Project kick-off: sonar survey drone

Our survey crews now put a sonar float in the water from a boat and go back for it by boat. We want to do both from the air. We need a hexagonal heavy-lift multirotor drone with petrol-electric power, a dome over its electronics, and a floating sonar pod that it drops and later picks up by itself. Our own workshop will build and maintain it, five a year, so any damaged part must be replaceable there.

What it has to do:

- Carry 9 kg of payload at a take-off mass of no more than 41 kg.
- Deliver 18 kW at full thrust on a supply of no more than 42 V.
- Fly for 30 minutes at the take-off limit.
- Stay level and steerable, and land under control, if any one power source fails.
- Hold the payload with no electrical power, and release it on command.
- Catch the pod in calm water, or standing on a deck, when the drone arrives up to 50 mm off centre.
- Survive a 3 g landing on a boat's deck.

What it has to fit:

- The launch bay is 2.1 m wide, propellers turning, and 750 mm high.
- The pod carries our existing transducer, 50 mm in diameter and 30 mm high, and our logger, 80 x 80 x 40 mm with its upright corners rounded to 24 mm. The transducer looks straight down.

It works over the sea, in salt spray. No petrol may enter the electronics bay. A person standing beside the drone must be able to stop everything by hand without reaching near a propeller.

Please come back with a layout, the sums behind it, and an honest list of what it will not do.

# The design

**Lift, and losing a third of it**

At 41 kg the drone weighs 402 N. The hardest demand is the failed power source: what remains must lift the drone and still control roll, pitch and yaw separately.

The simple layout is six large rotors. In a 2.1 m bay they could be about 0.7 m across, and they would hover on less power. But suppose three sources each feed an opposite pair, and one fails. Of the four rotors left, the front two turn one way and the rear two the other, so I cannot yaw without pitching. That layout is out.

I take eighteen smaller rotors: six coaxial pairs at the points of a hexagram and six singles at its crossings. One system feeds the inner ring. The other two share the points, taking upper and lower rotors in turn. Each system has three rotors of either sense, so losing one leaves the torques balanced.

The points lie at 750 mm radius and every neighbouring rotor axis is 433 mm away. A 15 inch propeller, 384 mm over its blades, leaves 49 mm between discs. A 17 inch one would leave about 1 mm.

I count each lower coaxial rotor as 0.8, which makes 16.8 effective rotors. Each lifts 402 / 16.8 = 24 N. At an estimated 38 N of thrust per N m, that takes 0.63 N m. A direct-drive 4018 outrunner is rated at 1.05 N m, so no reducer is needed. With the inner ring dead, 10.8 effective rotors need 402 / 10.8 / 38 = 0.98 N m, only 7% inside the rating. That rests on my estimates of thrust and must also cover steering, so the thrust has to be measured on a stand. At the 1.2 N m peak a pair lifts 1.8 x 45.6 = 82 N, and I design the points for 90 N.

**A star instead of arms**

A radial arm from a hub of 100 mm radius would take 90 N x 0.65 m = 58.5 N m. On a 27 x 24 mm tube (section modulus 726 mm³) that is 81 MPa. In the star, two tubes share each point and are gripped 385 mm away: 45 N x 0.385 m = 17 N m, or 24 MPa at that grip.

If both triangles lay in one plane, one tube would have to be cut at each of the six crossings. I set one triangle 30 mm above the other, so six tubes run whole from point to point. The price is a left-hand and a right-hand crossing joint.

The tubes are phenolic laminate. It does not corrode, epoxy bonds to it, and it insulates, which matters because power cables pass through drilled holes and aluminium-cased controllers lie inside. Its weakness is stiffness. At about 8 GPa a point rises at least 11 mm under 90 N. Carbon tube would be far stiffer, but it conducts and sets up corrosion against aluminium in salt water.

Six upright legs stand under the crossings on a hexagonal ground ring. The joints are sintered PA12: at five drones a year no mould pays, and sintering makes blended junctions and cable ways in one piece. Dowels set the crossings and tees on their tubes, then epoxy is injected into ring grooves in their bores.

**Three engines that must not shake themselves loose**

Each system has a 61 cc opposed twin driving a generator directly: 6.3 N m at 8,500 rpm is 5.6 kW. The sets lie along three sides of the leg cage, so the middle stays free for the payload.

Firing pulses reach about 41 N m. A rubber jaw coupling would have to pass them to the generator's heavy bell on every turn. I make the shaft rigid instead, so the bell is the crank's flywheel. A split 7075 hub clamps two keyed 16 mm steel stubs. Two M6 screws per stub, at about 12 kN each, grip with 4/π x 0.15 x 24 kN x 16 mm = 73 N m, so the keys are only a reserve. The weaker joint is at the stubs' flanges, where four M4 screws grip with 47 N m and two spring dowels back them.

A rigid shaft needs its bearings in line. Engine and generator are therefore piloted in 4.8 mm end plates on one dowelled aluminium keel, and the whole carrier hangs in two rubber bushes. A small servo works each throttle. At 0.3 N m on a 10 mm horn it pushes with 30 N; the force that the carburettor needs still has to be measured against that.

**Petrol below, electronics above**

A 6 mm aluminium deck is the bulkhead. The 4.3 litre tank and its valves stay under it. The filler stands outside it, and the hoses climb to the frame only beyond its edge. Power boards, batteries and autopilot sit above, inside a 276 mm acrylic sphere that lets radio through. The dome and bowl are drawn over a half-ball former, which suits five a year. Plugged notches in the bowl's rim drain the deck.

Power cables run inside the tubes. Each rotor controller lies in a star tube within the sweep of its own rotor, where the wash cools it, and comes out at the tube's end once the tip joint is unscrewed. Fuel hoses are tied outside, where a leak shows.

**Catching a ball**

The pod carries a 44 mm ball on a stalk. A hook and eye would need the right heading; a ball does not. A funnel with a 155.5 mm mouth takes the ball from 55 mm aside and brings it within 2 mm of the axis. The ball lifts five sprung fingers, which fall shut behind it.

Under 9 kg each arm is pushed open with about 1.0 N m, which puts 35 N in a link 29 mm below its pivot. Link and servo horn stand past dead centre against a stop, so the load holds the claw shut without power. To release, the servo works on a lever of 1.4 mm: about 0.05 N m plus friction, against 0.3 N m rated.

**Putting it together**

The leg cage is bonded first, then the star with its stack, which is lowered onto the legs. Each generator set is built on the bench and bolted between its two ferrules by eight screws, so an engine change disturbs no bond. Batteries, avionics and dome follow, and propellers go on last, after the motors' senses and the stop circuit are checked.

**Against the brief**

The model that follows does not have the changes to the claw's stop, the stop button, the pod's foot, the bearings and the bare aluminium called for below, and they hold up its release.

- *Bay:* met. The drone is 1,884 mm over the turning propellers and 657 mm high. The button's post called for below stands 1.0 m from the axis, which still fits with the drone in the middle of the bay.
- *Transducer and logger:* met. The transducer looks down through the pod's floor, and the logger, 93 mm over its rounded corners, stands in a 99 mm bore. That the pod floats upright is to be tested.
- *9 kg within 41 kg:* missed. Dry mass is 32.2 kg, and I expect about 3 kg of cables on top. The button's post called for below adds an estimated 0.3 kg. That leaves some 5.5 kg for payload and fuel together. With a full tank of 3.2 kg, about 2.3 kg is left. The 1.4 kg pod flies; a 9 kg load does not, although the claw is sized for it. It needs a drone 32.2 + 3 + 0.3 + 3.2 + 9 - 41 = 6.7 kg lighter, for which I have no cheap cure: will you accept about 2.3 kg?
- *18 kW at 42 V:* met for minutes only. The generators feed about 15 kW and the batteries add the other 3 kW. They hold 3 x 37 V x 3.3 Ah = 366 Wh, or seven minutes at the very most.
- *30 minutes:* to be tested. I estimate 35 at 41 kg on a full tank.
- *One source lost:* to be tested. Hovering leaves the motors an estimated 7% of their rated torque to steer with; if the measured thrust is lower, they must be larger. Also, two generators need their batteries, for an estimated five minutes. The drone must land or drop its load.
- *Hold without power, release on command:* missed in part. By the sums above the load keeps the claw shut and the servo can free it. But the pin between link and horn lies only 1 mm past dead centre, and the scatter and give of printed parts could use that up. The stop must let the pin go 2 mm past; release then takes about 0.1 N m plus friction, still inside the servo's rating. On their way through dead centre the five fingers then lift the ball about 0.5 mm, and an arm that moves alone pushes it against the other four. Whether the servos can free the load when they are out of step has to be worked out.
- *Catch from 50 mm aside:* missed on a deck, to be tested in water. The funnel reaches far enough. But on a deck the standing pod must slide and not tip. Pushed at its ball, 268 mm up, on a flat foot of 52 mm radius, it tips at any friction above 52 / 268 = 0.19, which a deck can easily exceed, so it needs a broader foot. Its ball also stays about 10 mm too low to get past the fingers, so the arms have to open and shut round it. In water the ground ring must dip 0.14 m, which leaves the downward sensors 25 mm above the surface. That means calm water only. Whether camera, rangefinder and autopilot bring the drone close enough by themselves is just as open.
- *3 g landing:* to be tested. About 20 kg in the middle puts 196 N on each spoke, 275 mm out: 54 N m. In the star's 27 x 24 mm tube that would be 74 MPa, in laminate that breaks at roughly 100 MPa. The spokes are therefore 30 x 24 mm tube, 1,565 mm³ and so about 34 MPa. The legs, each weakened by a 22 mm hole at its cross tube, are still to be calculated.
- *Salt spray:* missed in part, the rest to be tested. The motors are open and rely on varnished windings. Their bearings and the generators' are plain steel, and the keels, generator plates, ferrules, controller brackets and tank necks bare aluminium: the first must become stainless, the others anodised.
- *No petrol in the electronics bay:* to be tested. Liquid is kept under or outside the deck, but vapour could enter by any opening in the bowl or round a cable. The bowl therefore has no vents, and plugs, drawn only to drain the deck, close its notches. Gaskets seal the rims of bowl and dome against the top plate. Sealant closes the cable way through the deck, the spokes' cable ends and the gaps round the spokes in the bowl. The autopilot's barometer feels the outside air through a flat, splash-proof breather at the dome's crown, well above the filler. How well the bay keeps vapour out, and how it cools without vents, must be tested.
- *Hand stop:* missed in part. One button cuts batteries, ignition and fuel, but it sits on a leg 0.21 m above the ground, beneath an inner rotor and about 240 mm lower than the lowest propellers. A person has to crouch and reach in under the blades. The button must move to a post on an outrigger from the ground ring, 0.65 m up and 1.0 m from the axis, midway between two points: 0.32 m clear of the nearest blade. Its stiffness has to be worked out, and its strength in a 3 g landing, because a lead torn there would stop everything in flight.
- *Five a year, workshop repair:* met for everything screwed, missed for the bonded frame and for the bowl, which is threaded on its spokes. A broken bonded tube means cutting out joints. Either these joints must be made to unscrew, or you would have to keep a spare frame: which do you want?

Two vibration questions remain. The soft star may disturb the autopilot; its natural frequencies must be calculated and compared with the rotors' speeds. I also estimate that the engine carrier twists at about 204 Hz, which the engine's second order excites near 6,100 rpm, so the autopilot must be programmed to take the engines through that speed and never hold it.

design.py (build123d, millimetres) builds the pieces and their assembly, and ends with product, the parts list, where each made piece names the folder of its shop programs. Its other words: bodies: what moves as one, the first standing still; joins: how the copies of a body hold; joints: a tree, each at 0 in the pose drawn; stops: copies that meet at the end of a range; loops: pins that close a linkage; springs: their two ends; cables: drawn only; order: each copy with the way it comes from, and how far; show: about six seconds of the product at work; carries: the load of its use; yearly: how many are made in a year; spec: the ratings, loads, sizes and flows of such a product; drives: what moves each axis; tools: tool points with their payload; balances: it walks, flies, swims or balances. Part 1 of 4:

FILE: design.py
import math

from build123d import *


CUT = Mode.SUBTRACT
PITCH = {3: 0.5, 4: 0.7, 5: 0.8, 6: 1.0, 8: 1.25}  # ISO metric coarse
CLEAR = {3: 3.4, 4: 4.5, 5: 5.5, 6: 6.6, 8: 9.0}  # ISO 273 clearance holes
SUNK = 2.24  # ISO 10642 head, in thread diameters
LEAD_IN = 0.5

# Star and landing cage
TIP_R = 750
SIDE_R = TIP_R / 2
NODE_R = TIP_R / math.sqrt(3)
HALF_BAY = NODE_R / 2
RING_Z, CROSS_Z, LOW_Z = 15, 255, 494
STEP = 30  # the upper triangle lies this far above the lower one
UP_Z = LOW_Z + STEP
TUBE_D = 27
TUBE_BORE = 24
SOCKET_D, SPIGOT_D = TUBE_D + 0.3, TUBE_BORE - 0.3  # 0.15 mm bond line
TIP_GAP = 26  # from a tip's axis to the ends of its tubes
STAR_L = 6 * HALF_BAY - 2 * TIP_GAP
NODE_WAY, FEED_WAY, TEE_WAY, LEG_WAY, LEAD_WAY = 15, 11, (30, 19), 22, 10  # cable holes in the tubes
LOCK_D, LOCK_L, LOCK_PLAY, LOCK_AT = 3, 4, 0.1, 36  # a dowel sets each sleeve's place and roll, outboard of a crossing
GLUE_PORT, GLUE_W, GLUE_DEPTH, GLUE_AT = 2.5, 4, 0.5, 25  # epoxy is injected into two ring grooves of each sleeve
SLEEVE_D, SLEEVE_L = 32, 96
CROSSING_ANGLE = 60
COLUMN_D, COLUMN_DROP, CROSSING_TOP = 34, 18, 50
BLEND, HEAD_BLEND = 6, 3
SPIGOT_L, SPIGOT_BORE, DRAIN_D = 36, 17, 3
TEE_D, TEE_L, TEE_BRANCH = 48, 76, 50
SPOKE_D, SPOKE_SOCKET_D, SPOKE_FROM, SPOKE_TO = 30, 30.3, 50, SIDE_R - 17  # thicker than the star's tubes, for a landing at 3 g
FOOT_D, FOOT_ARM, FOOT_RISE, FOOT_BEND = 30, 26, 22, 20
LEG_FROM, LEG_TO = RING_Z + FOOT_RISE, LOW_Z - COLUMN_DROP
RING_L = NODE_R - 2 * FOOT_ARM
SADDLE_L, SADDLE_SPIGOT, SADDLE_BORE, SADDLE_BORE_FROM = 42, 25, 16, 28
SADDLE_MOUTH, SADDLE_MOUTH_AT, SADDLE_MOUTH_DIP = 14, (TUBE_D + TUBE_BORE) / 4, 40  # cables leave the frame by its underside
PANEL_Z, PANEL_H, PANEL_W, PANEL_T, PANEL_REACH = 195, 72, 30, 4, 52  # stop button and main switch, on the rear leg
BUTTON_HOLE, BUTTON_PITCH, BUTTON_L = 16.2, 32, 24

# Rotors
SEAT_D = 41
MOTOR_D, MOTOR_H = 46, 30
STATOR_D, STATOR_L, STATOR_YOKE, STATOR_Z = 40, 18, 20, 7.5
STATOR_TOP = STATOR_Z + STATOR_L
BELL_WALL, BELL_MAGNET, BELL_ROOF, BELL_GAP = 1.6, 1.15, 2.2, 0.8  # the last between a lower motor and its tip joint
MOTOR_PCD, MOTOR_LEAD_R, MOTOR_LEAD_D = 25, 12.5, 8  # standard base with four M3
MOTOR_BEARINGS = (1.5, 16)
EAR_R, EAR_D, EAR_H = 30, 13, 10
MOTOR_PLATE_T = 3
TIP_FLOOR, TIP_TOP = -3, 17
TIP_WALL, TIP_FLOOR_T, SCARF_L = 3, 4, 26
TIP_WAY_D, TIP_WAY_SIDE, TIP_WAY_Z = 9, 2, 5
TIP_SCREW_AT, TIP_SCREW_DIP = 12, 45  # from the tube's end, and in degrees below its inner side
PROP_HUB_D, PROP_HUB_H = 33, 10
DRIVE_PIN_R, DRIVE_PIN_D = 8, 2.5
# radius, leading edge, trailing edge, blade angle, thickness
BLADE = [(11, 9, -11, 12, 6), (30, 9, -14, 18, 4.5), (60, 8, -15, 19, 3.6), (90, 11, -15, 15, 3.2), (125, 15, -14, 11, 2.8),
         (150, 14, -12, 9, 2.3), (172, 9, -9, 8, 1.7), (186, 4, -4, 7, 1.1), (192, 1, -1, 7, 0.5)]
PROP_UPPER, PROP_LOWER = 129, 51  # blade directions, from the side where the motor's leads leave
ESC_D, ESC_L, ESC_TIP = 23.6, 90, 55  # each controller lies in a star tube under its own rotor, those of the tips so far from the tube's end
ESC_RING, ESC_CORD, ESC_RING_AT, ESC_WAY, ESC_WAY_AT = 20.8, 2, 6, 7.5, 5.5

# Generator sets: x along the crankshaft toward the engine, y toward the stack
GEN_BACK, GEN_D, GEN_L = -106, 78, 76
GEN_DISH, GEN_PCD, GEN_WALL, GEN_MAGNET = 14, 32, 2.8, 1.9
GEN_BEARINGS = (12, 44)
ENGINE_BACK, INNER_CYLINDER, OUTER_CYLINDER, CARB_X, THROTTLE_Z = 96, 55, 75, 65, 58
BORE, THROW, ROD_L = 36, 15, 52  # 61 cc
ENGINE_LUG = (27, 24)
PLUG_TIP = 123
FUEL_INLET = (ENGINE_BACK, 4, 69)
END_PLATE_T = 4.8
ENGINE_PLATE, PLATE_CORNER, GEN_PLATE_D = (68, 62), 7, 54
PLATE_TAPER, PLATE_TOE = 45, 2  # the engine plate runs in from its lower lugs to the keel
PLATE_BORE, PILOT_PLAY, PILOT_L, PLATE_ROOT = 15, 0.05, 3, 4  # engine and generator each have a pilot in their plate
KEEL_W, KEEL_H = 24, 14  # twists 0.2 mm at the crankshaft under 6.8 N m
DOWEL_D, DOWEL_L, DOWEL_Y, DOWEL_FIT, DOWEL_DRILL, DOWEL_SEAT = 4, 12, 8, 0.02, 3.8, 8  # tight in the keel, free in the plates
KEEL_TOP = [(GEN_BACK, -41), (-30, -41), (-14, -25), (22, -25), (31, -34), (ENGINE_BACK, -34)]
KEEL_BEND, KEEL_SCREW, KEEL_THREAD, KEEL_WASHER_T = 12, 6, 11, 1.6
STUB_D, STUB_L, STUB_FLANGE_D, STUB_FLANGE_T, STUB_PCD, STUB_PILOT_D, STUB_PILOT_L = 16, 26, 37, 4, 27, 10, 2
STUB_DOWEL_L, STUB_DOWEL_BORE, FIRING_TORQUE = 8, 2.4, 41  # N m: four M4 of class 10.9 grip with 47, with two spring dowels behind them
STUB_PLAY = 0.02
KEY_W, KEY_L, KEY_SEAT, KEY_WAY, KEY_AT = 5, 16, 3, 2.3, 10.5  # DIN 6885 A for a 16 mm shaft
COUPLING_D, COUPLING_NECK, COUPLING_L = 44, 34, 54
HUB_L, HUB_NECK_L, HUB_CONE_L = 53, 10.5, 6
HUB_SLIT = 1  # between the two halves; it stays open
CLAMP_SCREW, CLAMP_SCREW_L, CLAMP_SIDE, CLAMP_PITCH = 6, 20, 13, 11
CLAMP_POCKET_D, CLAMP_SEAT = 11, 7  # DIN 974 counterbore
GEN_FACE = GEN_BACK + GEN_L - GEN_DISH
CRANK_FACE = GEN_FACE + 2 * STUB_FLANGE_T + COUPLING_L
FERRULE_D, FERRULE_T, FERRULE_COLLAR, FERRULE_COLLAR_L = 52, 3.5, 28, 3
FERRULE_SPIGOT, FERRULE_BORE, FERRULE_L, FERRULE_PCD, FERRULE_ANGLES = 19, 15, 38, 42, (30, 150, 210, 330)
BUSH_AT, BUSH_L = 7.5, 30
ENGINE_TRAY_T, TRAY_SCREWS, TRAY_THREAD, TRAY_RIB = 5, (58, 78), 7, 6
THROTTLE_SERVO = (41, -30, -60)
THROTTLE_SWING = 75
PUSH_ROD_X, PUSH_ROD_D, PUSH_ROD_LEG, PUSH_ROD_BEND = 32.5, 2, 8, 3
PUSH_ROD_L = math.hypot(THROTTLE_SERVO[1], THROTTLE_Z - THROTTLE_SERVO[2])
KEEPER_D, KEEPER_T, KEEPER_GAP = 6, 0.8, 0.2
STARTER, STARTER_AT, STARTER_FINS, STARTER_FIN_H = (90, 14, 44), (-61, 51), 15, 14  # beside the generator, in an inner rotor's wash
STARTER_SOCKETS = (11, 33)  # one for each pole's two leads
BRACKET_L, BRACKET_T, BRACKET_SCREWS, BRACKET_THREAD = 52, 6, (-82, -50), 8
IGNITION, IGNITION_X = (42, 40, 18), 74
TIE_X, TIE_W, TIE_T = 68, 4.8, 1.2

# Servo of the 23 x 12 size, for throttles and claw
SERVO_L, SERVO_W, SERVO_H, SERVO_AXIS, SERVO_PITCH, SERVO_SEAT = 23, 12, 24, 6, 28, 6
HORN_R, HORN_Z, HORN_T = 10, 3, 2
SERVO_SCREWS = [SERVO_L / 2 - SERVO_AXIS + side * SERVO_PITCH / 2 for side in (-1, 1)]
SERVO_WALL, SERVO_PILOT = 5, 1.7

# Stack
SPHERE_R = 138
SPHERE_WALL, RIM_GAP, RIM_SEAL = 2.5, 0.15, 1.5  # the last is the height of a squeezed gasket
TOP_R, TOP_Z, TOP_T = 208, 520, 3
SPHERE_Z = TOP_Z - TOP_T / 2
DECK_R, DECK_Z, DECK_T = 180, 434, 6
POST_R, POST_D, POST_THREAD = 150, 12, 12
POST_L = TOP_Z - TOP_T - DECK_Z
COLUMN_R, SPACER_D, SPACER_WALL = 132, 10, 2
SHELF_R, SHELF_T, SHELF_HOLE = 170, 10, 160
CLAW_PLATE_Z, GUIDE_Z = 327, (202, 155)
SHORT_SPACER = GUIDE_Z[0] - SHELF_T - GUIDE_Z[1]
LONG_SPACER = CLAW_PLATE_Z - SHELF_T - GUIDE_Z[0]
TANK_R, TANK_BOTTOM = 166, 353
TANK_TOP = DECK_Z - DECK_T - SHORT_SPACER
SUMP_SPACER = DECK_Z - DECK_T - CLAW_PLATE_Z
SLEEVE_OD, SLEEVE_HOLE, COLUMN_WAY = 8, 8.2, 10.6  # the columns bear metal on metal, through the plates and the tank
TANK_WALL, TANK_STEP_R, TANK_CROWN = 2, 135, 409  # 4.3 litres
FILLER_R, FILLER_ANGLE, FILLER_TOP, PORT_D = 203, 72, 434, 35  # outside the deck and the top plate
DUCT_W, DUCT_FROM, DUCT_RISE = 26, 105, 12  # it climbs from the crown's ceiling to the filler, so no air is trapped
NECK_D, NECK_L, NECK_FLANGE_D, NECK_FLANGE_T, FUEL_THREAD, FUEL_PITCH = 30, 12, 34, 2, 24, 1.5  # M24 x 1.5
BUNG_TOP = TANK_CROWN + NECK_FLANGE_T
HOSE_Z, NIPPLE_R = 418, 26
VALVE, VALVE_R, VALVE_ANGLE, VALVE_HOLES, VALVE_BARB = (36, 18, 15), 68, 30, ((-11, 5.5), (11, -5.5)), 9
PAD_R, PAD_D, PAD_T, PAD_GAP = 85, 20, 3, 2
CONDUIT_R, CONDUIT_ANGLE, CONDUIT_D, CONDUIT_SLEEVE, CONDUIT_SIDE = 36, 120, 12, 16, 6
HUB_BORE, HUB_WALL, HUB_SOCKET_D, HUB_REACH = 76, 14, 39, 100  # 26 MPa under 55 N m from each spoke, a landing at 3 g
HUB_LEG_FROM, HUB_LEG_W, HUB_FOOT_T, NUT_POCKET = 46, 14, 8, 4
HUB_BOLTS, HUB_BOSS_R, HUB_BOSS_D = (62, 86), 70, 12
TOP_OPENING, DOME_RING_H, DOME_RING_SCREW_R, DOME_SCREW_RISE = 250, 14, 130, 4  # the last in degrees above the equator
BREATHER_D, BREATHER_T, BREATHER_WAY = 20, 0.3, 6  # for the barometer, at the dome's crown
WEEP_D, WEEP_Z, WEEP_ANGLES = 5, DECK_Z + 1.5, range(FILLER_ANGLE - 30, 360, 60)  # notches in the bowl's rim; their plugs are drawn only to drain the deck
PLUG_FROM, PLUG_HEAD, PLUG_TO, PLUG_HEAD_D = 106, 114, 117, 8
HEX_PLATE_R, HEX_PLATE_T, HEX_PLATE_WAY = 118, 4, 48
BATTERY, BATTERY_R, BATTERY_RIM = (44, 135, 66), 66, 8
STRAP_Y, STRAP_W, STRAP_T = 45, 16, 1.5
SWITCH, SWITCH_R = (12, 50, 36), 33
TRAY_R, TRAY_T, TRAY_POST_R, TRAY_POST_D, TRAY_WAY, TRAY_RIM = 107, 3, 100, 12, 36, (2, 5)
TRAY_Z = TOP_Z + BATTERY[2] + STRAP_T + 0.5
AVIONICS_Z = TRAY_Z + TRAY_T
# length, width, height, then x and y on the avionics tray
AUTOPILOT, RECEIVER, TELEMETRY, POD_RADIO = (82, 50, 16, 0, -45), (18, 28, 9, -60, 0), (22, 36, 9, -58, -48), (24, 34, 10, 58, -46)
PILOT_SOCKETS = [(12.5 * (i - 2.5), y) for y in (15, 0, -15) for i in range(6)]
CONVERTER, CONVERTER_X = (18, 38, 14), (44, 64, 84)
SATELLITE, MAST_H, MAST_X, MAST_D = (44, 44, 14), 43, 27, 8  # the compass stands under the dome's crown, away from the power leads
SENSOR_R, SENSOR_ANGLES, SENSOR_PITCH, SENSOR_WAY = 115, (78, 102), 22, 8
WINDOW_D, GUIDE_TURN = 34, 60  # the lower guide plate is turned, so that its windows lie under the sensors of the upper one
THROAT_D, THROAT_Z, THROAT_L, FUNNEL_WALL, FUNNEL_PILOT = 48, 234, 8, 2, 5
FUNNEL_FLANGE_R, FUNNEL_FLANGE_T, FUNNEL_SCREW_R = 94, 3, 88

# Boards
BOARD_T, BOARD_HOLE, STANDOFF = 1.6, 3.2, 3
POWER_T, TERMINAL_H, TERMINAL_PITCH, TERMINAL_HOLE = 2, 8, 2.54, 1.475  # press-fit terminals with 4 x 4 pins
POWER_HALF = [(20, 17), (52, 68), (80, 68), (102, 24)]
POWER_HOLES = [(x, side * y) for x, y in ((36, 28), (88, 42)) for side in (1, -1)]
GENERATOR_TERMINALS, BATTERY_TERMINALS = [(64, 11), (64, -11)], [(94, 11), (94, -11)]
ROTOR_PLUGS = [(58, side * y) for side in (1, -1) for y in (32, 44, 56)]
ROTOR_SIGNALS = [(44, side * y) for side in (1, -1) for y in (4, 12, 20)]
POWER_SIGNAL = (26, 0)
CLAW_BOARD, CLAW_BOARD_R = (66, 36), 117
CLAW_BOARD_HOLES = [(x, y) for x in (-29, 29) for y in (-14, 14)]
CLAW_HEADERS, CLAW_INLET = [(x, 11) for x in (-18, -9, 0, 9, 18)], (-26, 0)
STOP_BOARD, STOP_BOARD_X, STOP_BOARD_Y = (36, 56), (-37, 0, 37), 48
STOP_BOARD_HOLES = [(x, y) for x in (-14, 14) for y in (-24, 24)]
STOP_INLET, PILOT_PLUG, ENGINE_PLUG, VALVE_PLUG, CLAW_PLUG = (0, -23.5), (-13.5, 9), (0, 23.5), (13.5, 14.5), (-13.5, -14)

# Claw: x outward from the pod's axis
ARMS, ARM_START, ARM_R, ARM_Z, ARM_L, LINK_DROP, LINK_L = 5, 12, 36, 303, 57, 29, 30
ARM_W, ARM_SLOT, ARM_DEPTH, ARM_WEDGE, BLADE_W = 14, 7.2, 12, 17, 6.6
PIN_D, LINK_PIN_D, PIN_PLAY, PIN_GRIP, PRINTED_PLAY = 3, 2, 0.1, 0.05, 0.25
FINGER_L, FINGER_TAIL, FINGER_HUB, FINGER_NOSE, FINGER_LIFT = 23, 9, 4, 3, 75
CLAW_BASE_R, CLAW_BASE_T, CLAW_BOLT_R, CLAW_BOLT_ANGLE, CLAW_OPEN = 92, 5, 56, -28, 75
CLAW_TOP = CLAW_PLATE_Z - SHELF_T
LINK_W, PAST_CENTRE = 7.5, 6
CUP_R, CUP_WALL, CUP_SLOPE = 27, 1.5, 50  # steeper than any friction angle, so the ball finds its middle
FINGER_PIN_L, SPRING_WIRE, SPRING_R, SPRING_L, SPRING_HOOK, SPRING_TIP = 16, 0.3, 1.9, 2, 10, 8
KNEE_RISE = HORN_R * math.sin(math.radians(PAST_CENTRE))
LINK_LEAN = math.degrees(math.asin(KNEE_RISE / LINK_L))
KNEE_R = ARM_R + LINK_L * math.cos(math.radians(LINK_LEAN))
CLAW_SERVO_R = KNEE_R + HORN_R * math.cos(math.radians(PAST_CENTRE))

# Sonar pod
POD_D, POD_NOSE_D, POD_NOSE_ROUND = 116, 132, 14
POD_COLLAR_R, POD_COLLAR_Z, POD_SEAM_Z, POD_TURN = 78, 30, 46, 14
POD_TOP, POD_SHOULDER, POD_WALL, POD_ROOF, POD_FLOOR = 150, 16, 2.5, 4, 5
POD_LAP, POD_SPIGOT_D, POD_SPIGOT_L, POD_SKIRT_BORE, POD_PLAY = 13, 110, 11, 99, 0.3
POD_STEP = POD_SEAM_Z - POD_LAP
SEAL_BORE, SEAL_CORD, SEAL_DEPTH, SEAL_GROOVE, SEAL_Z = 104, 3.5, 2.7, 4.7, POD_STEP - POD_SPIGOT_L / 2  # squeezed by 23%
SEAL_D = POD_SPIGOT_D + POD_PLAY - 2 * SEAL_DEPTH
STALK_D, STALK_BORE, STALK_TOP, STALK_END, STALK_ROOT = 22, 15, 222, 8, 8
BALL_D, BALL_NECK, BALL_THREAD = 44, 16, 20
POD_DROP, POD_RISE = 160, 20  # the fingers fall behind the ball from a rise of 10, or 17 if it comes in against an arm
BALL_Z = ARM_Z - ARM_L + FINGER_HUB - FINGER_NOSE + math.sqrt((BALL_D / 2 + FINGER_NOSE) ** 2 - (ARM_R - FINGER_L) ** 2)
SONAR_D, SONAR_H, SONAR_Z, LOGGER, BEACON_R, BEACON_D, CORE_H = 50, 30, 1, (80, 80, 40, 24), 30, 12, 11


def polar(r, angle, z=0.0):
    return Vector(r * math.cos(math.radians(angle)), r * math.sin(math.radians(angle)), z)


def circle_of(r, count, start=0):
    """The x and y of a bolt circle."""
    return [tuple(polar(r, start + 360 * k / count))[:2] for k in range(count)]


def barrel(d, start, end, mode=Mode.ADD):
    """A round boss or bore from one point to another."""
    way = Vector(end) - Vector(start)
    add(Solid.make_cylinder(d / 2, way.length, Plane(start, z_dir=way)), mode=mode)


def block(xs, ys, zs, mode=Mode.ADD):
    """A rectangular pad or pocket between two limits on each axis."""
    add(Solid.make_box(*(abs(b - a) for a, b in (xs, ys, zs)), Plane((min(xs), min(ys), min(zs)))), mode=mode)


def holes(d, places, low, high):
    """Upright holes."""
    for x, y in places:
        barrel(d, (x, y, low), (x, y, high), CUT)


def cone(d, mouth, way, depth):
    """A 90 degree countersink or lead-in, d across at its mouth."""
    add(Solid.make_cone(d / 2, d / 2 - depth, depth, Plane(mouth, z_dir=way)), mode=CUT)


def countersunk(size, mouth, way, through):
    """A clearance hole for an ISO 10642 screw."""
    barrel(CLEAR[size], mouth, Vector(mouth) + Vector(way) * through, CUT)
    cone(SUNK * size, mouth, way, (SUNK - 1) * size / 2)


def tapped(size, mouth, way, depth):
    """A blind thread with its core hole three pitches deeper."""
    barrel(size, mouth, Vector(mouth) + Vector(way) * depth, CUT)
    barrel(size - PITCH[size], mouth, Vector(mouth) + Vector(way) * (depth + 3 * PITCH[size]), CUT)


def outline(points, plane=Plane.XZ):
    with BuildSketch(plane) as sketch:
        Polygon(*points, align=None)
    return sketch.sketch


def hexagon(r, z=0.0, turn=30):
    with BuildSketch(Plane.XY.offset(z)) as sketch:
        RegularPolygon(r, 6, rotation=turn)
    return sketch.sketch


def spigot(start, way, length=SPIGOT_L):
    """A plug that is bonded into a tube, with a lead-in."""
    start, way = Vector(start), Vector(way)
    barrel(SPIGOT_D, start, start + way * (length - 1))
    add(Solid.make_cone(SPIGOT_D / 2, SPIGOT_D / 2 - 1, 1, Plane(start + way * (length - 1), z_dir=way)))


def socket(mouth, way, depth, bore=SOCKET_D):
    """A bore that a tube is bonded into, with a lead-in."""
    barrel(bore, mouth, Vector(mouth) + Vector(way) * depth, CUT)
    cone(bore + 2 * LEAD_IN, mouth, way, LEAD_IN + 0.2)


def glued_sleeve(middle, way, length, side):
    """A bore that is slid along a tube; epoxy then goes in from that side, by a port to each of two ring grooves."""
    middle, way = Vector(middle), Vector(way)
    socket(middle - way * length / 2, way, length)
    cone(SOCKET_D + 2 * LEAD_IN, middle + way * length / 2, -way, LEAD_IN + 0.2)
    for groove in (middle - way * GLUE_AT, middle + way * GLUE_AT):
        barrel(SOCKET_D + 2 * GLUE_DEPTH, groove - way * GLUE_W / 2, groove + way * GLUE_W / 2, CUT)
        barrel(GLUE_PORT, groove, groove + Vector(side) * TUBE_D, CUT)


def lock_hole(middle, side):
    """For the dowel through a sleeve and its tube's wall."""
    barrel(LOCK_D + LOCK_PLAY, middle, Vector(middle) + Vector(side) * TUBE_D, CUT)


MOTOR_SCREWS = circle_of(MOTOR_PCD / 2, 4, 45)
EARS, MOTOR_PLATE_WAYS = circle_of(EAR_R, 2, 90), [(0, 0), (MOTOR_LEAD_R, 0)]
TIP_SCREW_WAY = Vector(-math.cos(math.radians(TIP_SCREW_DIP)), 0, -math.sin(math.radians(TIP_SCREW_DIP)))  # of a star tube, whose inner side is -x
TIP_SCREW_SPOTS = [(0, end * (STAR_L / 2 - TIP_SCREW_AT), 0) for end in (1, -1)]
TIP_SCREWS = [Location(Plane(polar(TIP_GAP + TIP_SCREW_AT, 180 - 30 * side), z_dir=TIP_SCREW_WAY.rotate(Axis.Z, 60 * side))) for side in (1, -1)]
LOCK_SPOTS = [(0, end * (HALF_BAY + LOCK_AT), 0) for end in (1, -1)]
STUB_SCREWS, STUB_DOWELS = circle_of(STUB_PCD / 2, 4, 45), circle_of(STUB_PCD / 2, 2, 90)
CLAMP_HOLES, CLAMP_THREADS = ([(side * CLAMP_SIDE, hand * side * CLAMP_PITCH / 2) for side in (1, -1)] for hand in (1, -1))  # crosswise, so that a half fits either way round
GEN_SCREWS = circle_of(GEN_PCD / 2, 4)
FERRULE_SCREWS = [tuple(polar(FERRULE_PCD / 2, a))[:2] for a in FERRULE_ANGLES]
ENGINE_SCREWS = [(a * ENGINE_LUG[0], b * ENGINE_LUG[1]) for a in (1, -1) for b in (1, -1)]
KEEL_Z = {"engine": KEEL_TOP[-1][1] - KEEL_H / 2, "generator": KEEL_TOP[0][1] - KEEL_H / 2}
KEEL_UNDER, BRACKET_Z = KEEL_TOP[-1][1] - KEEL_H, KEEL_TOP[0][1] - KEEL_H
BRACKET_HOLES = [(x, y) for y in (0, STARTER_AT[1]) for x in BRACKET_SCREWS]
KEEL_ENDS = [(ENGINE_BACK, KEEL_Z["engine"], (-1, 0, 0)), (GEN_BACK, KEEL_Z["generator"], (1, 0, 0))]
KEEL_DOWELS = [((x, side * DOWEL_Y, z), way) for x, z, way in KEEL_ENDS for side in (1, -1)]
PLATE_DOWELS = {end: [(side * DOWEL_Y, z) for side in (1, -1)] for end, z in KEEL_Z.items()}
KEEL_THREADS = [*((KEEL_SCREW, (x, 0, z), way, KEEL_THREAD) for x, z, way in KEEL_ENDS),
                *((3, (x, 0, KEEL_UNDER), (0, 0, 1), TRAY_THREAD) for x in TRAY_SCREWS),
                *((4, (x, 0, BRACKET_Z), (0, 0, 1), BRACKET_THREAD) for x in BRACKET_SCREWS)]
POSTS, COLUMNS = circle_of(POST_R, 6, 30), circle_of(COLUMN_R, 6)
FILLER, CONDUIT = tuple(polar(FILLER_R, FILLER_ANGLE))[:2], tuple(polar(CONDUIT_R, CONDUIT_ANGLE))[:2]
SPOKE_ANGLES, SECTOR_ANGLES = (0, 120, 240), (60, 180, 300)
DOME_RING_SCREWS, HUB_BOSSES, TRAY_POSTS = circle_of(DOME_RING_SCREW_R, 6), circle_of(HUB_BOSS_R, 3), circle_of(TRAY_POST_R, 3)
DOME_SCREW_WAYS = [polar(math.cos(math.radians(DOME_SCREW_RISE)), 30 + 60 * k, math.sin(math.radians(DOME_SCREW_RISE))) for k in range(6)]
CLAW_BOLTS = circle_of(CLAW_BOLT_R, ARMS, ARM_START + CLAW_BOLT_ANGLE)


def turned(places, angles):
    """Places in a sector, repeated at each angle."""
    return [tuple(Vector(x, y).rotate(Axis.Z, a))[:2] for a in angles for x, y in places]


HUB_SCREWS = turned([(r, 0) for r in HUB_BOLTS], SPOKE_ANGLES)
POWER_SCREWS = turned(POWER_HOLES, SECTOR_ANGLES)
VALVE_ANGLES = [a + VALVE_ANGLE for a in SPOKE_ANGLES]
VALVE_SCREWS = turned([(VALVE_R + x, y) for x, y in VALVE_HOLES], VALVE_ANGLES)
TANK_PADS, FUNNEL_SCREWS = circle_of(PAD_R, 3, SECTOR_ANGLES[0]), circle_of(FUNNEL_SCREW_R, 3)
DECK_THREADS = ((5, COLUMNS), (3, POWER_SCREWS))
CLAW_BOARD_SCREWS = [(x, CLAW_BOARD_R + y) for x, y in CLAW_BOARD_HOLES]
STOP_BOARD_SCREWS = [(board + x, STOP_BOARD_Y + y) for board in STOP_BOARD_X for x, y in STOP_BOARD_HOLES]
SENSOR_SCREWS = turned([(SENSOR_R, side * SENSOR_PITCH / 2) for side in (1, -1)], SENSOR_ANGLES)
SENSOR_WAYS = turned([(SENSOR_R, 0)], SENSOR_ANGLES)
WINDOWS = turned(SENSOR_WAYS, [-GUIDE_TURN])
POD_SCREWS = [Location(Plane((0, 0, POD_SEAM_Z - POD_LAP / 2), z_dir=polar(1, a))) for a in (90, 210, 330)]
CROSS_TUBE_L = {end: HALF_BAY - SADDLE_L - abs(back) - END_PLATE_T - BUSH_AT for end, back in (("engine", ENGINE_BACK), ("generator", GEN_BACK))}


# Frame

def make_tube(length, d=TUBE_D):
    with BuildPart() as tube:
        with BuildSketch(Plane.XZ):
            Circle(d / 2)
            Circle(TUBE_BORE / 2, mode=CUT)
        extrude(amount=length / 2, both=True)
    return tube.part


def star_tube_blank():
    """A side of a triangle, with holes for the screws of the tip joints and the dowels of the crossings."""
    with BuildPart() as tube:
        add(make_tube(STAR_L))
        for middle in TIP_SCREW_SPOTS:
            barrel(CLEAR[4], middle, Vector(middle) + TIP_SCREW_WAY * TUBE_D, CUT)
        for middle in LOCK_SPOTS:
            lock_hole(middle, (-1, 0, 0))
    return tube.part


def make_lower_tube():
    with BuildPart() as tube:
        add(star_tube_blank())
        holes(NODE_WAY, [(0, HALF_BAY), (0, -HALF_BAY)], -TUBE_D, 0)
        holes(FEED_WAY, [(0, HALF_BAY), (0, -HALF_BAY)], 0, TUBE_D)
        lock_hole((0, 0, 0), (0, 0, -1))
        with BuildSketch(Plane.YZ):
            SlotOverall(*TEE_WAY)
        extrude(amount=-TUBE_D, mode=CUT)
    return tube.part


def make_upper_tube():
    with BuildPart() as tube:
        add(star_tube_blank())
        holes(FEED_WAY, [(0, HALF_BAY), (0, -HALF_BAY)], -TUBE_D, 0)
        holes(LEAD_WAY, [(0, side * (HALF_BAY - MOTOR_LEAD_R)) for side in (1, -1)], 0, TUBE_D)
    return tube.part


def make_leg():
    with BuildPart() as leg:
        with BuildSketch():
            Circle(TUBE_D / 2)
            Circle(TUBE_BORE / 2, mode=CUT)
        extrude(amount=LEG_TO - LEG_FROM)
        barrel(LEG_WAY, (0, 0, CROSS_Z - LEG_FROM), (TUBE_D, 0, CROSS_Z - LEG_FROM), CUT)
    return leg.part


def make_spoke():
    return make_tube(SPOKE_TO - SPOKE_FROM, SPOKE_D)


def make_ring_tube():
    return make_tube(RING_L)


def make_engine_tube():
    return make_tube(CROSS_TUBE_L["engine"])


def make_generator_tube():
    return make_tube(CROSS_TUBE_L["generator"])


def motor_seat(z, turn=0):
    """The outline under a motor: a disc with two ears."""
    with BuildSketch(Plane.XY.offset(z).rotated((0, 0, turn))) as seat:
        Circle(SEAT_D / 2)
        SlotCenterToCenter(2 * EAR_R, EAR_D, rotation=90)
        fillet([v for v in seat.vertices() if abs(math.hypot(v.X, v.Y) - SEAT_D / 2) < 0.01 and abs(v.Y) > 1], 3.5)
    return seat.sketch


def make_tip_joint():
    """Screwed into two tubes, it carries one motor on its ears and one under its floor."""
    with BuildPart() as tip:
        barrel(SEAT_D, (0, 0, TIP_FLOOR), (0, 0, TIP_TOP - EAR_H))
        extrude(motor_seat(TIP_TOP - EAR_H), EAR_H)
        for side in (1, -1):
            way = polar(1, 180 - 30 * side)
            barrel(TUBE_D, way * 8, way * TIP_GAP)
            # the spigots are scarfed, so that the joint goes on both tubes in one push
            mouth = Plane(way * (TIP_GAP - 0.5), z_dir=way)
            shadow = Solid.extrude(Face(Wire.make_circle(SPIGOT_D / 2 - 0.15, mouth)), (-2 * SCARF_L, 0, 0))
            add(Solid.make_cylinder(SPIGOT_D / 2, SCARF_L, mouth) & shadow)
        barrel(MOTOR_D + 2 * BELL_GAP, (0, 0, TIP_FLOOR), (0, 0, -TUBE_D), CUT)
        barrel(SEAT_D - 2 * TIP_WALL, (0, 0, TIP_FLOOR + TIP_FLOOR_T), (0, 0, TIP_TOP), CUT)
        for side in (1, -1):
            way, lane = polar(1, 180 - 30 * side), polar(TIP_WAY_SIDE, 60 * side, TIP_WAY_Z)
            barrel(TIP_WAY_D, lane + way * 14, lane + way * (TIP_GAP + SCARF_L), CUT)
        for x, y in MOTOR_SCREWS:
            countersunk(3, (x, y, TIP_FLOOR + TIP_FLOOR_T), (0, 0, -1), TIP_FLOOR_T)
        holes(TIP_WAY_D, [(MOTOR_LEAD_R, 0)], TIP_FLOOR, TIP_FLOOR + TIP_FLOOR_T)
        holes(5, EARS, TIP_TOP - 8, TIP_TOP)  # M4 inserts
        with Locations(*TIP_SCREWS):
            holes(5, [(0, 0)], SPIGOT_D / 2 - 8, TUBE_D / 2)  # M4 inserts
    return tip.part


def crossing_foot():
    """The lower sleeve, blended into the column, which stands on the leg."""
    with BuildPart() as foot:
        barrel(COLUMN_D, (0, 0, -STEP), (0, 0, STEP - 4))
        barrel(SLEEVE_D, (0, -SLEEVE_L / 2, 0), (0, SLEEVE_L / 2, 0))
        fillet(foot.edges().filter_by(GeomType.BSPLINE), BLEND)
        holes(2 * COLUMN_D, [(0, 0)], -STEP, -COLUMN_DROP)
    return foot.part


def make_crossing_left():
    """Sleeves for the lower tube (along y) and the upper one, a spigot for the leg and a seat for a motor."""
    turn = 90 + CROSSING_ANGLE
    upper, rise = polar(1, turn), Vector(0, 0, STEP)
    with BuildPart() as crossing:
        revolve(outline([(0, 0), (COLUMN_D / 2, 0), (COLUMN_D / 2, STEP - 4), (SEAT_D / 2, CROSSING_TOP - EAR_H), (0, CROSSING_TOP - EAR_H)]), Axis.Z)
        extrude(motor_seat(CROSSING_TOP - EAR_H, turn), EAR_H)
        barrel(SLEEVE_D, rise - upper * SLEEVE_L / 2, rise + upper * SLEEVE_L / 2)
        fillet(crossing.edges().filter_by(GeomType.BSPLINE), HEAD_BLEND)
        add(crossing_foot())
        spigot((0, 0, -COLUMN_DROP), (0, 0, -1))
        for middle, outboard, inner in ((Vector(), Vector(0, 1, 0), polar(1, 180)), (rise, -upper, polar(1, turn + 90))):
            glued_sleeve(middle, outboard, SLEEVE_L, inner)
            lock_hole(middle + outboard * LOCK_AT, inner)
        holes(SPIGOT_BORE, [(0, 0)], -COLUMN_DROP - SPIGOT_L, 0)
        holes(FEED_WAY, [(0, 0)], 0, STEP)
        holes(LEAD_WAY, turned([(MOTOR_LEAD_R, 0)], [turn]), STEP, CROSSING_TOP)
        holes(5, turned(EARS, [turn]), CROSSING_TOP - 8, CROSSING_TOP)  # M4 inserts
    return crossing.part


def make_crossing_right():
    with BuildPart() as crossing:
        add(mirror(make_crossing_left(), Plane.XZ, mode=Mode.PRIVATE))
    return crossing.part


def make_tee():
    with BuildPart() as tee:
        barrel(TEE_D, (0, -TEE_L / 2, 0), (0, TEE_L / 2, 0))
        barrel(TEE_D - 1, (0, 0, 0), (-TEE_BRANCH, 0, 0))
        fillet(tee.edges().filter_by(GeomType.BSPLINE), BLEND)
        glued_sleeve((0, 0, 0), (0, 1, 0), TEE_L, (0, 0, -1))
        lock_hole((0, 0, 0), (0, 0, -1))
        holes(2 * LOCK_D, [(0, 0)], -TEE_D, -SLEEVE_D / 2)
        socket((-TEE_BRANCH, 0, 0), (1, 0, 0), TEE_BRANCH - SIDE_R + SPOKE_TO, SPOKE_SOCKET_D)
        barrel(TUBE_BORE, (0, 0, 0), (-TEE_BRANCH, 0, 0), CUT)
    return tee.part


def make_foot():
    """A corner of the ground ring, a little thicker than its three tubes."""
    ways = [polar(1, 120), polar(1, 240)]
    with BuildPart() as foot:
        with BuildLine():
            FilletPolyline(ways[0] * FOOT_ARM, (0, 0, 0), ways[1] * FOOT_ARM, radius=FOOT_BEND)
        with BuildSketch(Plane(ways[0] * FOOT_ARM, z_dir=ways[0])):
            Circle(FOOT_D / 2)
        sweep()
        revolve(outline([(0, -4), (TUBE_D / 2 - 5, -4), (TUBE_D / 2 + 0.5, 2), (TUBE_D / 2 + 0.5, FOOT_RISE), (0, FOOT_RISE)]), Axis.Z)
        for start, way in [*((w * FOOT_ARM, w) for w in ways), (Vector(0, 0, FOOT_RISE), Vector(0, 0, 1))]:
            spigot(start, way)
            barrel(SPIGOT_BORE, start - way * 6, start + way * SPIGOT_L, CUT)
        holes(DRAIN_D, [(0, 0)], -FOOT_D, FOOT_RISE)
    return foot.part


SADDLE_MOUTH_WAY = Vector(1, 0, 0).rotate(Axis.Y, SADDLE_MOUTH_DIP)


def in_mouth(along, y=0):
    """A place on a saddle's cable way, so far down it from the leg's wall."""
    return Vector(SADDLE_MOUTH_AT, y, 0) + SADDLE_MOUTH_WAY * along


def make_saddle():
    """Copes a cross tube to a leg. Its tenon crosses the leg's bore and is bonded in the hole and to the far wall; the cables slant through it."""
    with BuildPart() as saddle:
        barrel(LEG_WAY - 0.3, (-TUBE_D / 2, 0, 0), (0, 0, 0))
        barrel(SPIGOT_D, (0, 0, -TUBE_D), (0, 0, TUBE_D), Mode.INTERSECT)
        barrel(TUBE_D, (6, 0, 0), (SADDLE_L, 0, 0))
        with BuildSketch():
            Circle(SOCKET_D / 2)
            split(bisect_by=Plane.YZ)
        extrude(amount=TUBE_D, both=True, mode=CUT)
        barrel(LEG_WAY - 0.3, (0, 0, 0), (SADDLE_L, 0, 0))
        spigot((SADDLE_L, 0, 0), (1, 0, 0), SADDLE_SPIGOT)
        barrel(SADDLE_BORE, (SADDLE_BORE_FROM, 0, 0), (SADDLE_L + SADDLE_SPIGOT, 0, 0), CUT)
        barrel(SADDLE_MOUTH, in_mouth(-SADDLE_L), in_mouth(SADDLE_L), CUT)
    return saddle.part


def make_switch_panel():
    """Bonded on a leg, it faces outward, well under the rotors and between two tips."""
    half = PANEL_H / 2
    with BuildPart() as panel:
        block((0, PANEL_REACH), (-PANEL_W / 2, PANEL_W / 2), (-half, half))
        fillet(panel.edges().filter_by(Axis.Y).group_by(Axis.X)[-1], PANEL_T)
        block((0, PANEL_REACH - PANEL_T), (-PANEL_W, PANEL_W), (PANEL_T - half, half - PANEL_T), CUT)
        barrel(SLEEVE_D, (0, 0, -half), (0, 0, half))
        glued_sleeve((0, 0, 0), (0, 0, 1), PANEL_H, (0, 1, 0))
        for z in (BUTTON_PITCH / 2, -BUTTON_PITCH / 2):
            barrel(BUTTON_HOLE, (PANEL_REACH - PANEL_T, 0, z), (PANEL_REACH, 0, z), CUT)
    return panel.part


def make_motor_plate():
    with BuildPart() as plate:
        extrude(motor_seat(0), MOTOR_PLATE_T)
        holes(CLEAR[4], EARS, 0, MOTOR_PLATE_T)
        holes(MOTOR_LEAD_D, MOTOR_PLATE_WAYS, 0, MOTOR_PLATE_T)
        for x, y in MOTOR_SCREWS:
            countersunk(3, (x, y, 0), (0, 0, 1), MOTOR_PLATE_T)
    return plate.part


# Generator sets

def keel_side():
    with BuildSketch() as side:
        with BuildLine():
            Polyline(*KEEL_TOP)
            shift = KEEL_H * math.tan(math.radians(22.5))
            under = [(x + lean * shift, z - KEEL_H) for (x, z), lean in zip(KEEL_TOP, (0, 1, 1, -1, -1, 0))]
            Polyline(KEEL_TOP[-1], *under[::-1], KEEL_TOP[0])
        make_face()
        fillet(side.vertices().filter_by(lambda v: GEN_BACK + 1 < v.X < ENGINE_BACK - 1), KEEL_BEND)
    return side.sketch


def make_keel():
    """The carrier's backbone, cranked up under the coupling."""
    with BuildPart() as keel:
        extrude(Plane.XZ * keel_side(), KEEL_W / 2, both=True)
        for size, mouth, way, depth in KEEL_THREADS:
            tapped(size, mouth, way, depth)
        for mouth, way in KEEL_DOWELS:
            barrel(DOWEL_D - DOWEL_FIT, mouth, Vector(mouth) + Vector(way) * DOWEL_SEAT, CUT)
            barrel(DOWEL_DRILL, mouth, Vector(mouth) + Vector(way) * (DOWEL_SEAT + 2), CUT)
    return keel.part


def end_plate_outline(end):
    """The head that takes the engine or generator, and a taper or a stem down to the keel."""
    foot = KEEL_Z[end] - KEEL_H / 2
    with BuildSketch() as plate:
        if end == "engine":
            side, top = (size / 2 for size in ENGINE_PLATE)
            shoulder = -ENGINE_LUG[1] - PLATE_CORNER * math.tan(math.radians(PLATE_TAPER / 2))
            half = [(side - (shoulder - foot) * math.tan(math.radians(PLATE_TAPER)), foot), (side, shoulder), (side, top)]
            Polygon(*half, *((-x, y) for x, y in half[::-1]), align=None)
            fillet(plate.vertices().filter_by(lambda v: v.Y > foot + 3), PLATE_CORNER)
            fillet(plate.vertices().group_by(Axis.Y)[0], PLATE_TOE)
        else:
            Circle(GEN_PLATE_D / 2)
            with Locations((0, foot / 2)):
                RectangleRounded(KEEL_W, -foot, PLATE_TOE)
            fillet(plate.vertices().filter_by(lambda v: abs(abs(v.X) - KEEL_W / 2) < 0.01 and v.Y > foot + 3), PLATE_ROOT)
    return plate.sketch


def make_engine_plate():
    with BuildPart() as plate:
        extrude(end_plate_outline("engine"), END_PLATE_T)
        holes(PLATE_BORE, [(0, 0)], 0, END_PLATE_T)
        for x, y in ENGINE_SCREWS:
            countersunk(5, (x, y, END_PLATE_T), (0, 0, -1), END_PLATE_T)
        holes(4, FERRULE_SCREWS, 0, END_PLATE_T)
        holes(CLEAR[KEEL_SCREW], [(0, KEEL_Z["engine"])], 0, END_PLATE_T)
        holes(DOWEL_D + DOWEL_FIT, PLATE_DOWELS["engine"], 0, END_PLATE_T)
    return plate.part

def make_generator_plate():
    with BuildPart() as plate:
        extrude(end_plate_outline("generator"), END_PLATE_T)
        holes(PLATE_BORE, [(0, 0)], 0, END_PLATE_T)
        for x, y in GEN_SCREWS:
            countersunk(4, (x, y, END_PLATE_T), (0, 0, -1), END_PLATE_T)
        holes(4, FERRULE_SCREWS, 0, END_PLATE_T)
        holes(CLEAR[KEEL_SCREW], [(0, KEEL_Z["generator"])], 0, END_PLATE_T)
        holes(DOWEL_D + DOWEL_FIT, PLATE_DOWELS["generator"], 0, END_PLATE_T)
    return plate.part


FERRULE_PROFILE = [(FERRULE_SPIGOT / 2 - 1, FERRULE_L), (FERRULE_SPIGOT / 2, FERRULE_L - 1), (FERRULE_SPIGOT / 2, FERRULE_T + FERRULE_COLLAR_L),
                   (FERRULE_COLLAR / 2, FERRULE_T + FERRULE_COLLAR_L), (FERRULE_COLLAR / 2, FERRULE_T), (FERRULE_D / 2, FERRULE_T), (FERRULE_D / 2, 1)]
FERRULE_LEAD_IN = [(FERRULE_D / 2 - 1, 0), FERRULE_PROFILE[-1]]


def make_ferrule():
    """Bolts to an end plate and sits in the rubber bush of a cross tube."""
    with BuildPart() as ferrule:
        revolve(outline([(FERRULE_BORE / 2, FERRULE_L), *FERRULE_PROFILE, FERRULE_LEAD_IN[0], (FERRULE_BORE / 2, 0)]), Axis.Z)
        holes(CLEAR[4], FERRULE_SCREWS, 0, FERRULE_T)
    return ferrule.part


STUB_END, STUB_R = STUB_FLANGE_T + STUB_L, (STUB_D - STUB_PLAY) / 2
STUB_PROFILE = [(STUB_R - LEAD_IN, STUB_END), (STUB_R, STUB_END - LEAD_IN), (STUB_R, STUB_FLANGE_T), (STUB_FLANGE_D / 2, STUB_FLANGE_T), (STUB_FLANGE_D / 2, 0)]
STUB_PILOT = [((STUB_PILOT_D - STUB_PLAY) / 2, 0), ((STUB_PILOT_D - STUB_PLAY) / 2, LEAD_IN - STUB_PILOT_L), ((STUB_PILOT_D - STUB_PLAY) / 2 - LEAD_IN, -STUB_PILOT_L)]


def key_outline():
    with BuildSketch(Plane.YZ.offset(STUB_D / 2 - KEY_SEAT)) as key:
        with Locations((0, STUB_FLANGE_T + KEY_AT)):
            SlotOverall(KEY_L, KEY_W, rotation=90)
    return key.sketch


def make_stub_shaft():
    with BuildPart() as stub:
        revolve(outline([(0, STUB_END), *STUB_PROFILE, *STUB_PILOT, (0, -STUB_PILOT_L)]), Axis.Z)
        extrude(key_outline(), KEY_W, mode=CUT)
        for x, y in STUB_SCREWS:
            countersunk(4, (x, y, STUB_FLANGE_T), (0, 0, -1), STUB_FLANGE_T)
        holes(DOWEL_D, STUB_DOWELS, 0, STUB_FLANGE_T)
    return stub.part


HUB_PROFILE = [(COUPLING_NECK / 2, HUB_L / 2), (COUPLING_NECK / 2, HUB_L / 2 - HUB_NECK_L), (COUPLING_D / 2, HUB_L / 2 - HUB_NECK_L - HUB_CONE_L)]


def make_coupling_hub():
    """One half of a rigid split hub. The pair is screwed tight on both keyed stubs, which makes the generator's bell the crank's flywheel."""
    end = [(STUB_D / 2, HUB_L / 2 - LEAD_IN), (STUB_D / 2 + LEAD_IN, HUB_L / 2), *HUB_PROFILE]
    with BuildPart() as hub:
        revolve(outline([*end, *((r, -z) for r, z in end[::-1])]), Axis.Z)
        split(bisect_by=Plane.YZ.offset(HUB_SLIT / 2))
        block((0, STUB_D / 2 + KEY_WAY), (-KEY_W / 2, KEY_W / 2), (-HUB_L / 2, HUB_L / 2), CUT)
        for y, z in CLAMP_HOLES:
            barrel(CLEAR[CLAMP_SCREW], (0, y, z), (CLAMP_SEAT, y, z), CUT)
            barrel(CLAMP_POCKET_D, (CLAMP_SEAT, y, z), (COUPLING_D / 2, y, z), CUT)
        for y, z in CLAMP_THREADS:
            barrel(CLAMP_SCREW, (0, y, z), (COUPLING_D / 2, y, z), CUT)
    return hub.part


def servo_window(seat):
    """The opening and the two pilot holes for a servo that stands at seat."""
    with Locations(seat):
        block((-SERVO_AXIS - 0.2, SERVO_L - SERVO_AXIS + 0.2), (-SERVO_W / 2 - 0.2, SERVO_W / 2 + 0.2), (-SERVO_SEAT, -SERVO_H), CUT)
        holes(SERVO_PILOT, [(x, 0) for x in SERVO_SCREWS], -SERVO_SEAT, -SERVO_SEAT - SERVO_WALL)


THROTTLE_SEAT = Location(Plane(THROTTLE_SERVO, x_dir=(0, 0, -1), z_dir=(-1, 0, 0)))


def make_engine_tray():
    """Hangs under the keel and carries the throttle servo and the ignition box."""
    front, y, z = THROTTLE_SERVO[0] + SERVO_SEAT, *THROTTLE_SERVO[1:]
    across, under = (y - 10, IGNITION[1] / 2), KEEL_UNDER - ENGINE_TRAY_T
    with BuildPart() as tray:
        block((front, IGNITION_X + IGNITION[0] / 2), across, (under, KEEL_UNDER))
        fillet(tray.edges().filter_by(Axis.Z).group_by(Axis.X)[-1], 4)
        block((front, front + SERVO_WALL), across, (under - TRAY_RIB, under))
        block((TIE_X - TIE_W / 2 - 0.5, TIE_X + TIE_W / 2 + 0.5), (-IGNITION[1] / 2 - 2 * TIE_T, -IGNITION[1] / 2), (under, KEEL_UNDER), CUT)
        block((front, front + SERVO_WALL), (y - 10, y + 10), (z - SERVO_SCREWS[1] - 4, KEEL_UNDER))
        servo_window(THROTTLE_SEAT)
        for x in TRAY_SCREWS:
            countersunk(3, (x, 0, under), (0, 0, 1), ENGINE_TRAY_T)
    return tray.part


def make_push_rod():
    """A wire from the servo horn to the throttle lever; a keeper on each leg holds it in its eye."""
    with BuildPart() as rod:
        with BuildLine():
            FilletPolyline((PUSH_ROD_LEG, 0, 0), (0, 0, 0), (0, 0, PUSH_ROD_L), (-PUSH_ROD_LEG, 0, PUSH_ROD_L), radius=PUSH_ROD_BEND)
        with BuildSketch(Plane.YZ.offset(PUSH_ROD_LEG)):
            Circle(PUSH_ROD_D / 2)
        sweep()
    return rod.part


def bracket_outline():
    near, far = -KEEL_W / 2, STARTER_AT[1] + STARTER[1] / 2
    with BuildSketch() as bracket:
        with Locations((sum(BRACKET_SCREWS) / 2, (near + far) / 2)):
            RectangleRounded(BRACKET_L, far - near, 5)
    return bracket.sketch


def make_controller_bracket():
    """Screwed under the keel, it carries the starter controller."""
    with BuildPart() as bracket:
        extrude(bracket_outline(), BRACKET_T)
        holes(CLEAR[4], BRACKET_HOLES, 0, BRACKET_T)
    return bracket.part


# Stack

def sphere_zone(low, high, outer=SPHERE_R, inner=SPHERE_R - SPHERE_WALL):
    """The section of the sphere's wall between two heights from its centre."""
    with BuildSketch(Plane.XZ) as zone:
        Circle(outer)
        if inner:
            Circle(inner, mode=CUT)
        with Locations((0, low)):
            Rectangle(2 * outer, high - low, align=Align.MIN, mode=Mode.INTERSECT)
    return zone.sketch


def make_dome():
    with BuildPart() as dome:
        revolve(sphere_zone(TOP_T / 2 + RIM_SEAL, SPHERE_R + 1), Axis.Z)
        holes(BREATHER_WAY, [(0, 0)], 0, SPHERE_R + 1)
        for way in DOME_SCREW_WAYS:
            barrel(CLEAR[3], way * (SPHERE_R - 5), way * (SPHERE_R + 1), CUT)
    return dome.part


BOWL_HOLES = [*((SPOKE_D + 1, a, LOW_Z - SPHERE_Z) for a in SPOKE_ANGLES), *((WEEP_D, a, WEEP_Z - SPHERE_Z) for a in WEEP_ANGLES)]


def make_bowl():
    with BuildPart() as bowl:
        revolve(sphere_zone(DECK_Z - SPHERE_Z + RIM_GAP, -TOP_T / 2 - RIM_SEAL), Axis.Z)
        for d, angle, z in BOWL_HOLES:
            barrel(d, (0, 0, z), polar(SPHERE_R + 1, angle, z), CUT)
    return bowl.part


def make_dome_ring():
    with BuildPart() as ring:
        revolve(sphere_zone(TOP_T / 2, TOP_T / 2 + DOME_RING_H, SPHERE_R - SPHERE_WALL - 0.1, 0), Axis.Z)
        holes(TOP_OPENING, [(0, 0)], 0, 2 * DOME_RING_H)
        holes(4, DOME_RING_SCREWS, 0, TOP_T / 2 + 7)  # M3 inserts
        for way in DOME_SCREW_WAYS:
            barrel(4, way * (SPHERE_R - SPHERE_WALL - 7), way * SPHERE_R, CUT)
    return ring.part


def make_top_plate():
    with BuildPart() as plate:
        extrude(hexagon(TOP_R), TOP_T)
        holes(TOP_OPENING, [(0, 0)], 0, TOP_T)
        holes(CLEAR[5], POSTS, 0, TOP_T)
        holes(CLEAR[3], DOME_RING_SCREWS, 0, TOP_T)
    return plate.part


def make_deck():
    """Carries the stack, and is the bulkhead between the petrol and the electrics."""
    with BuildPart() as deck:
        extrude(hexagon(DECK_R), DECK_T)
        holes(CONDUIT_SLEEVE + 1, [CONDUIT], 0, DECK_T)
        holes(CLEAR[5], POSTS, 0, DECK_T)
        for size, places in DECK_THREADS:
            holes(size, places, 0, DECK_T)
        for x, y in HUB_SCREWS:
            countersunk(5, (x, y, 0), (0, 0, 1), DECK_T)
    return deck.part


def make_post():
    with BuildPart() as post:
        Cylinder(POST_D / 2, POST_L, align=(Align.CENTER, Align.CENTER, Align.MIN))
        chamfer(post.edges().filter_by(GeomType.CIRCLE), LEAD_IN)
        tapped(5, (0, 0, 0), (0, 0, 1), POST_THREAD)
        tapped(5, (0, 0, POST_L), (0, 0, -1), POST_THREAD)
    return post.part


def make_spacer(length):
    with BuildPart() as spacer:
        with BuildSketch():
            Circle(SPACER_D / 2)
            Circle(SPACER_D / 2 - SPACER_WALL, mode=CUT)
        extrude(amount=length)
    return spacer.part


def make_short_spacer():
    return make_spacer(SHORT_SPACER)


def make_sump_spacer():
    """From the claw plate past the sump, through the tank, to the deck."""
    return make_spacer(SUMP_SPACER)


def make_long_spacer():
    return make_spacer(LONG_SPACER)


def make_claw_plate():
    with BuildPart() as plate:
        extrude(hexagon(SHELF_R), SHELF_T)
        holes(SLEEVE_HOLE, COLUMNS, 0, SHELF_T)
        holes(CONDUIT_D, [CONDUIT], 0, SHELF_T)
        holes(3, CLAW_BOARD_SCREWS, 0, SHELF_T)
        holes(CLEAR[4], CLAW_BOLTS, 0, SHELF_T)
    return plate.part


def make_guide_plate():
    """The upper one carries the sensors, the lower one the funnel."""
    with BuildPart() as plate:
        extrude(hexagon(SHELF_R), SHELF_T)
        holes(SHELF_HOLE, [(0, 0)], 0, SHELF_T)
        holes(SLEEVE_HOLE, COLUMNS, 0, SHELF_T)
        holes(CLEAR[3], SENSOR_SCREWS, 0, SHELF_T)
        holes(SENSOR_WAY, SENSOR_WAYS, 0, SHELF_T)
        holes(WINDOW_D, WINDOWS, 0, SHELF_T)
        holes(3, FUNNEL_SCREWS, 0, SHELF_T)
    return plate.part


def make_funnel():
    """Takes the ball from 55 mm aside to within 2 mm of the claw's axis, and is the fender of the swinging pod"""
    seat, pilot, throat = GUIDE_Z[1] - SHELF_T, SHELF_HOLE / 2 - PRINTED_PLAY, THROAT_D / 2
    mouth, under, knee = pilot - FUNNEL_WALL, seat - FUNNEL_FLANGE_T, THROAT_Z - THROAT_L
    lean = (mouth - throat) / (knee - under)
    skin = FUNNEL_WALL * math.hypot(1, lean)
    with BuildPart() as funnel:
        revolve(outline([(mouth, under), (FUNNEL_FLANGE_R, under), (FUNNEL_FLANGE_R, seat), (pilot, seat), (pilot, seat + FUNNEL_PILOT - LEAD_IN), (pilot - LEAD_IN, seat + FUNNEL_PILOT),
                         (mouth + skin - lean * (FUNNEL_FLANGE_T + FUNNEL_PILOT), seat + FUNNEL_PILOT), (throat + skin, knee), (throat + skin, THROAT_Z), (throat, THROAT_Z), (throat, knee)]), Axis.Z)
        holes(CLEAR[3], turned(FUNNEL_SCREWS, [GUIDE_TURN]), under, seat)
    return funnel.part


def tank_body(inset):
    """Sump, main body and crown, and the duct that climbs to the filler."""
    corner, roof = inset / math.cos(math.radians(30)), TANK_CROWN + DUCT_RISE
    with BuildPart() as body:
        extrude(hexagon(TANK_STEP_R - corner, CLAW_PLATE_Z + inset), TANK_CROWN - CLAW_PLATE_Z - 2 * inset)
        extrude(hexagon(TANK_R - corner, TANK_BOTTOM + inset), TANK_TOP - TANK_BOTTOM - 2 * inset)
        duct = [(DUCT_FROM, TANK_CROWN - inset), (DUCT_FROM, TANK_TOP - DUCT_W + inset), (FILLER_R, roof - DUCT_W + inset), (FILLER_R, roof - inset)]
        extrude(outline(duct, Plane.XZ.rotated((0, 0, FILLER_ANGLE))), DUCT_W / 2 - inset, both=True)
        barrel(PORT_D - 2 * inset, (*FILLER, roof - DUCT_W - TANK_WALL + inset), (*FILLER, FILLER_TOP - NECK_FLANGE_T - (NECK_L - NECK_FLANGE_T) * bool(inset)))
    return body.part


def make_tank():
    """Sintered nylon, sealed with epoxy against petrol. It stands on the claw plate, and the columns pass through it freely."""
    with BuildPart() as tank:
        add(tank_body(0))
        add(tank_body(TANK_WALL), mode=CUT)
        for x, y in COLUMNS:
            barrel(COLUMN_WAY + 2 * TANK_WALL, (x, y, TANK_BOTTOM), (x, y, TANK_TOP))
        for x, y in CLAW_BOLTS:
            barrel(10 + 2 * TANK_WALL, (x, y, CLAW_PLATE_Z), (x, y, CLAW_PLATE_Z + 3 + TANK_WALL))
        holes(10, CLAW_BOLTS, CLAW_PLATE_Z, CLAW_PLATE_Z + 3)  # dimples over the claw's screws
        for x, y in VALVE_SCREWS:
            barrel(9, (x, y, TANK_CROWN - 7 - TANK_WALL), (x, y, TANK_CROWN))
        holes(4, VALVE_SCREWS, TANK_CROWN - 7, TANK_CROWN)  # M3 inserts
        for x, y in TANK_PADS:
            barrel(PAD_D, (x, y, TANK_CROWN), (x, y, DECK_Z - DECK_T - PAD_GAP))
        barrel(CONDUIT_SLEEVE, (*CONDUIT, CLAW_PLATE_Z), (*CONDUIT, DECK_Z + 1))  # it lines the deck's cable hole too, and sealant closes it
        barrel(PORT_D, (0, 0, BUNG_TOP - NECK_L), (0, 0, TANK_CROWN))
        for place, top in ((FILLER, FILLER_TOP), ((0, 0), BUNG_TOP)):
            holes(NECK_D + 0.3, [place], top - NECK_L, top)
        holes(COLUMN_WAY, COLUMNS, TANK_BOTTOM, TANK_TOP)
        holes(CONDUIT_D, [CONDUIT], CLAW_PLATE_Z, DECK_Z + 1)
        barrel(CONDUIT_SIDE, (*CONDUIT, HOSE_Z), polar(CONDUIT_R + CONDUIT_SLEEVE, CONDUIT_ANGLE, HOSE_Z), CUT)  # the valves' leads
    return tank.part
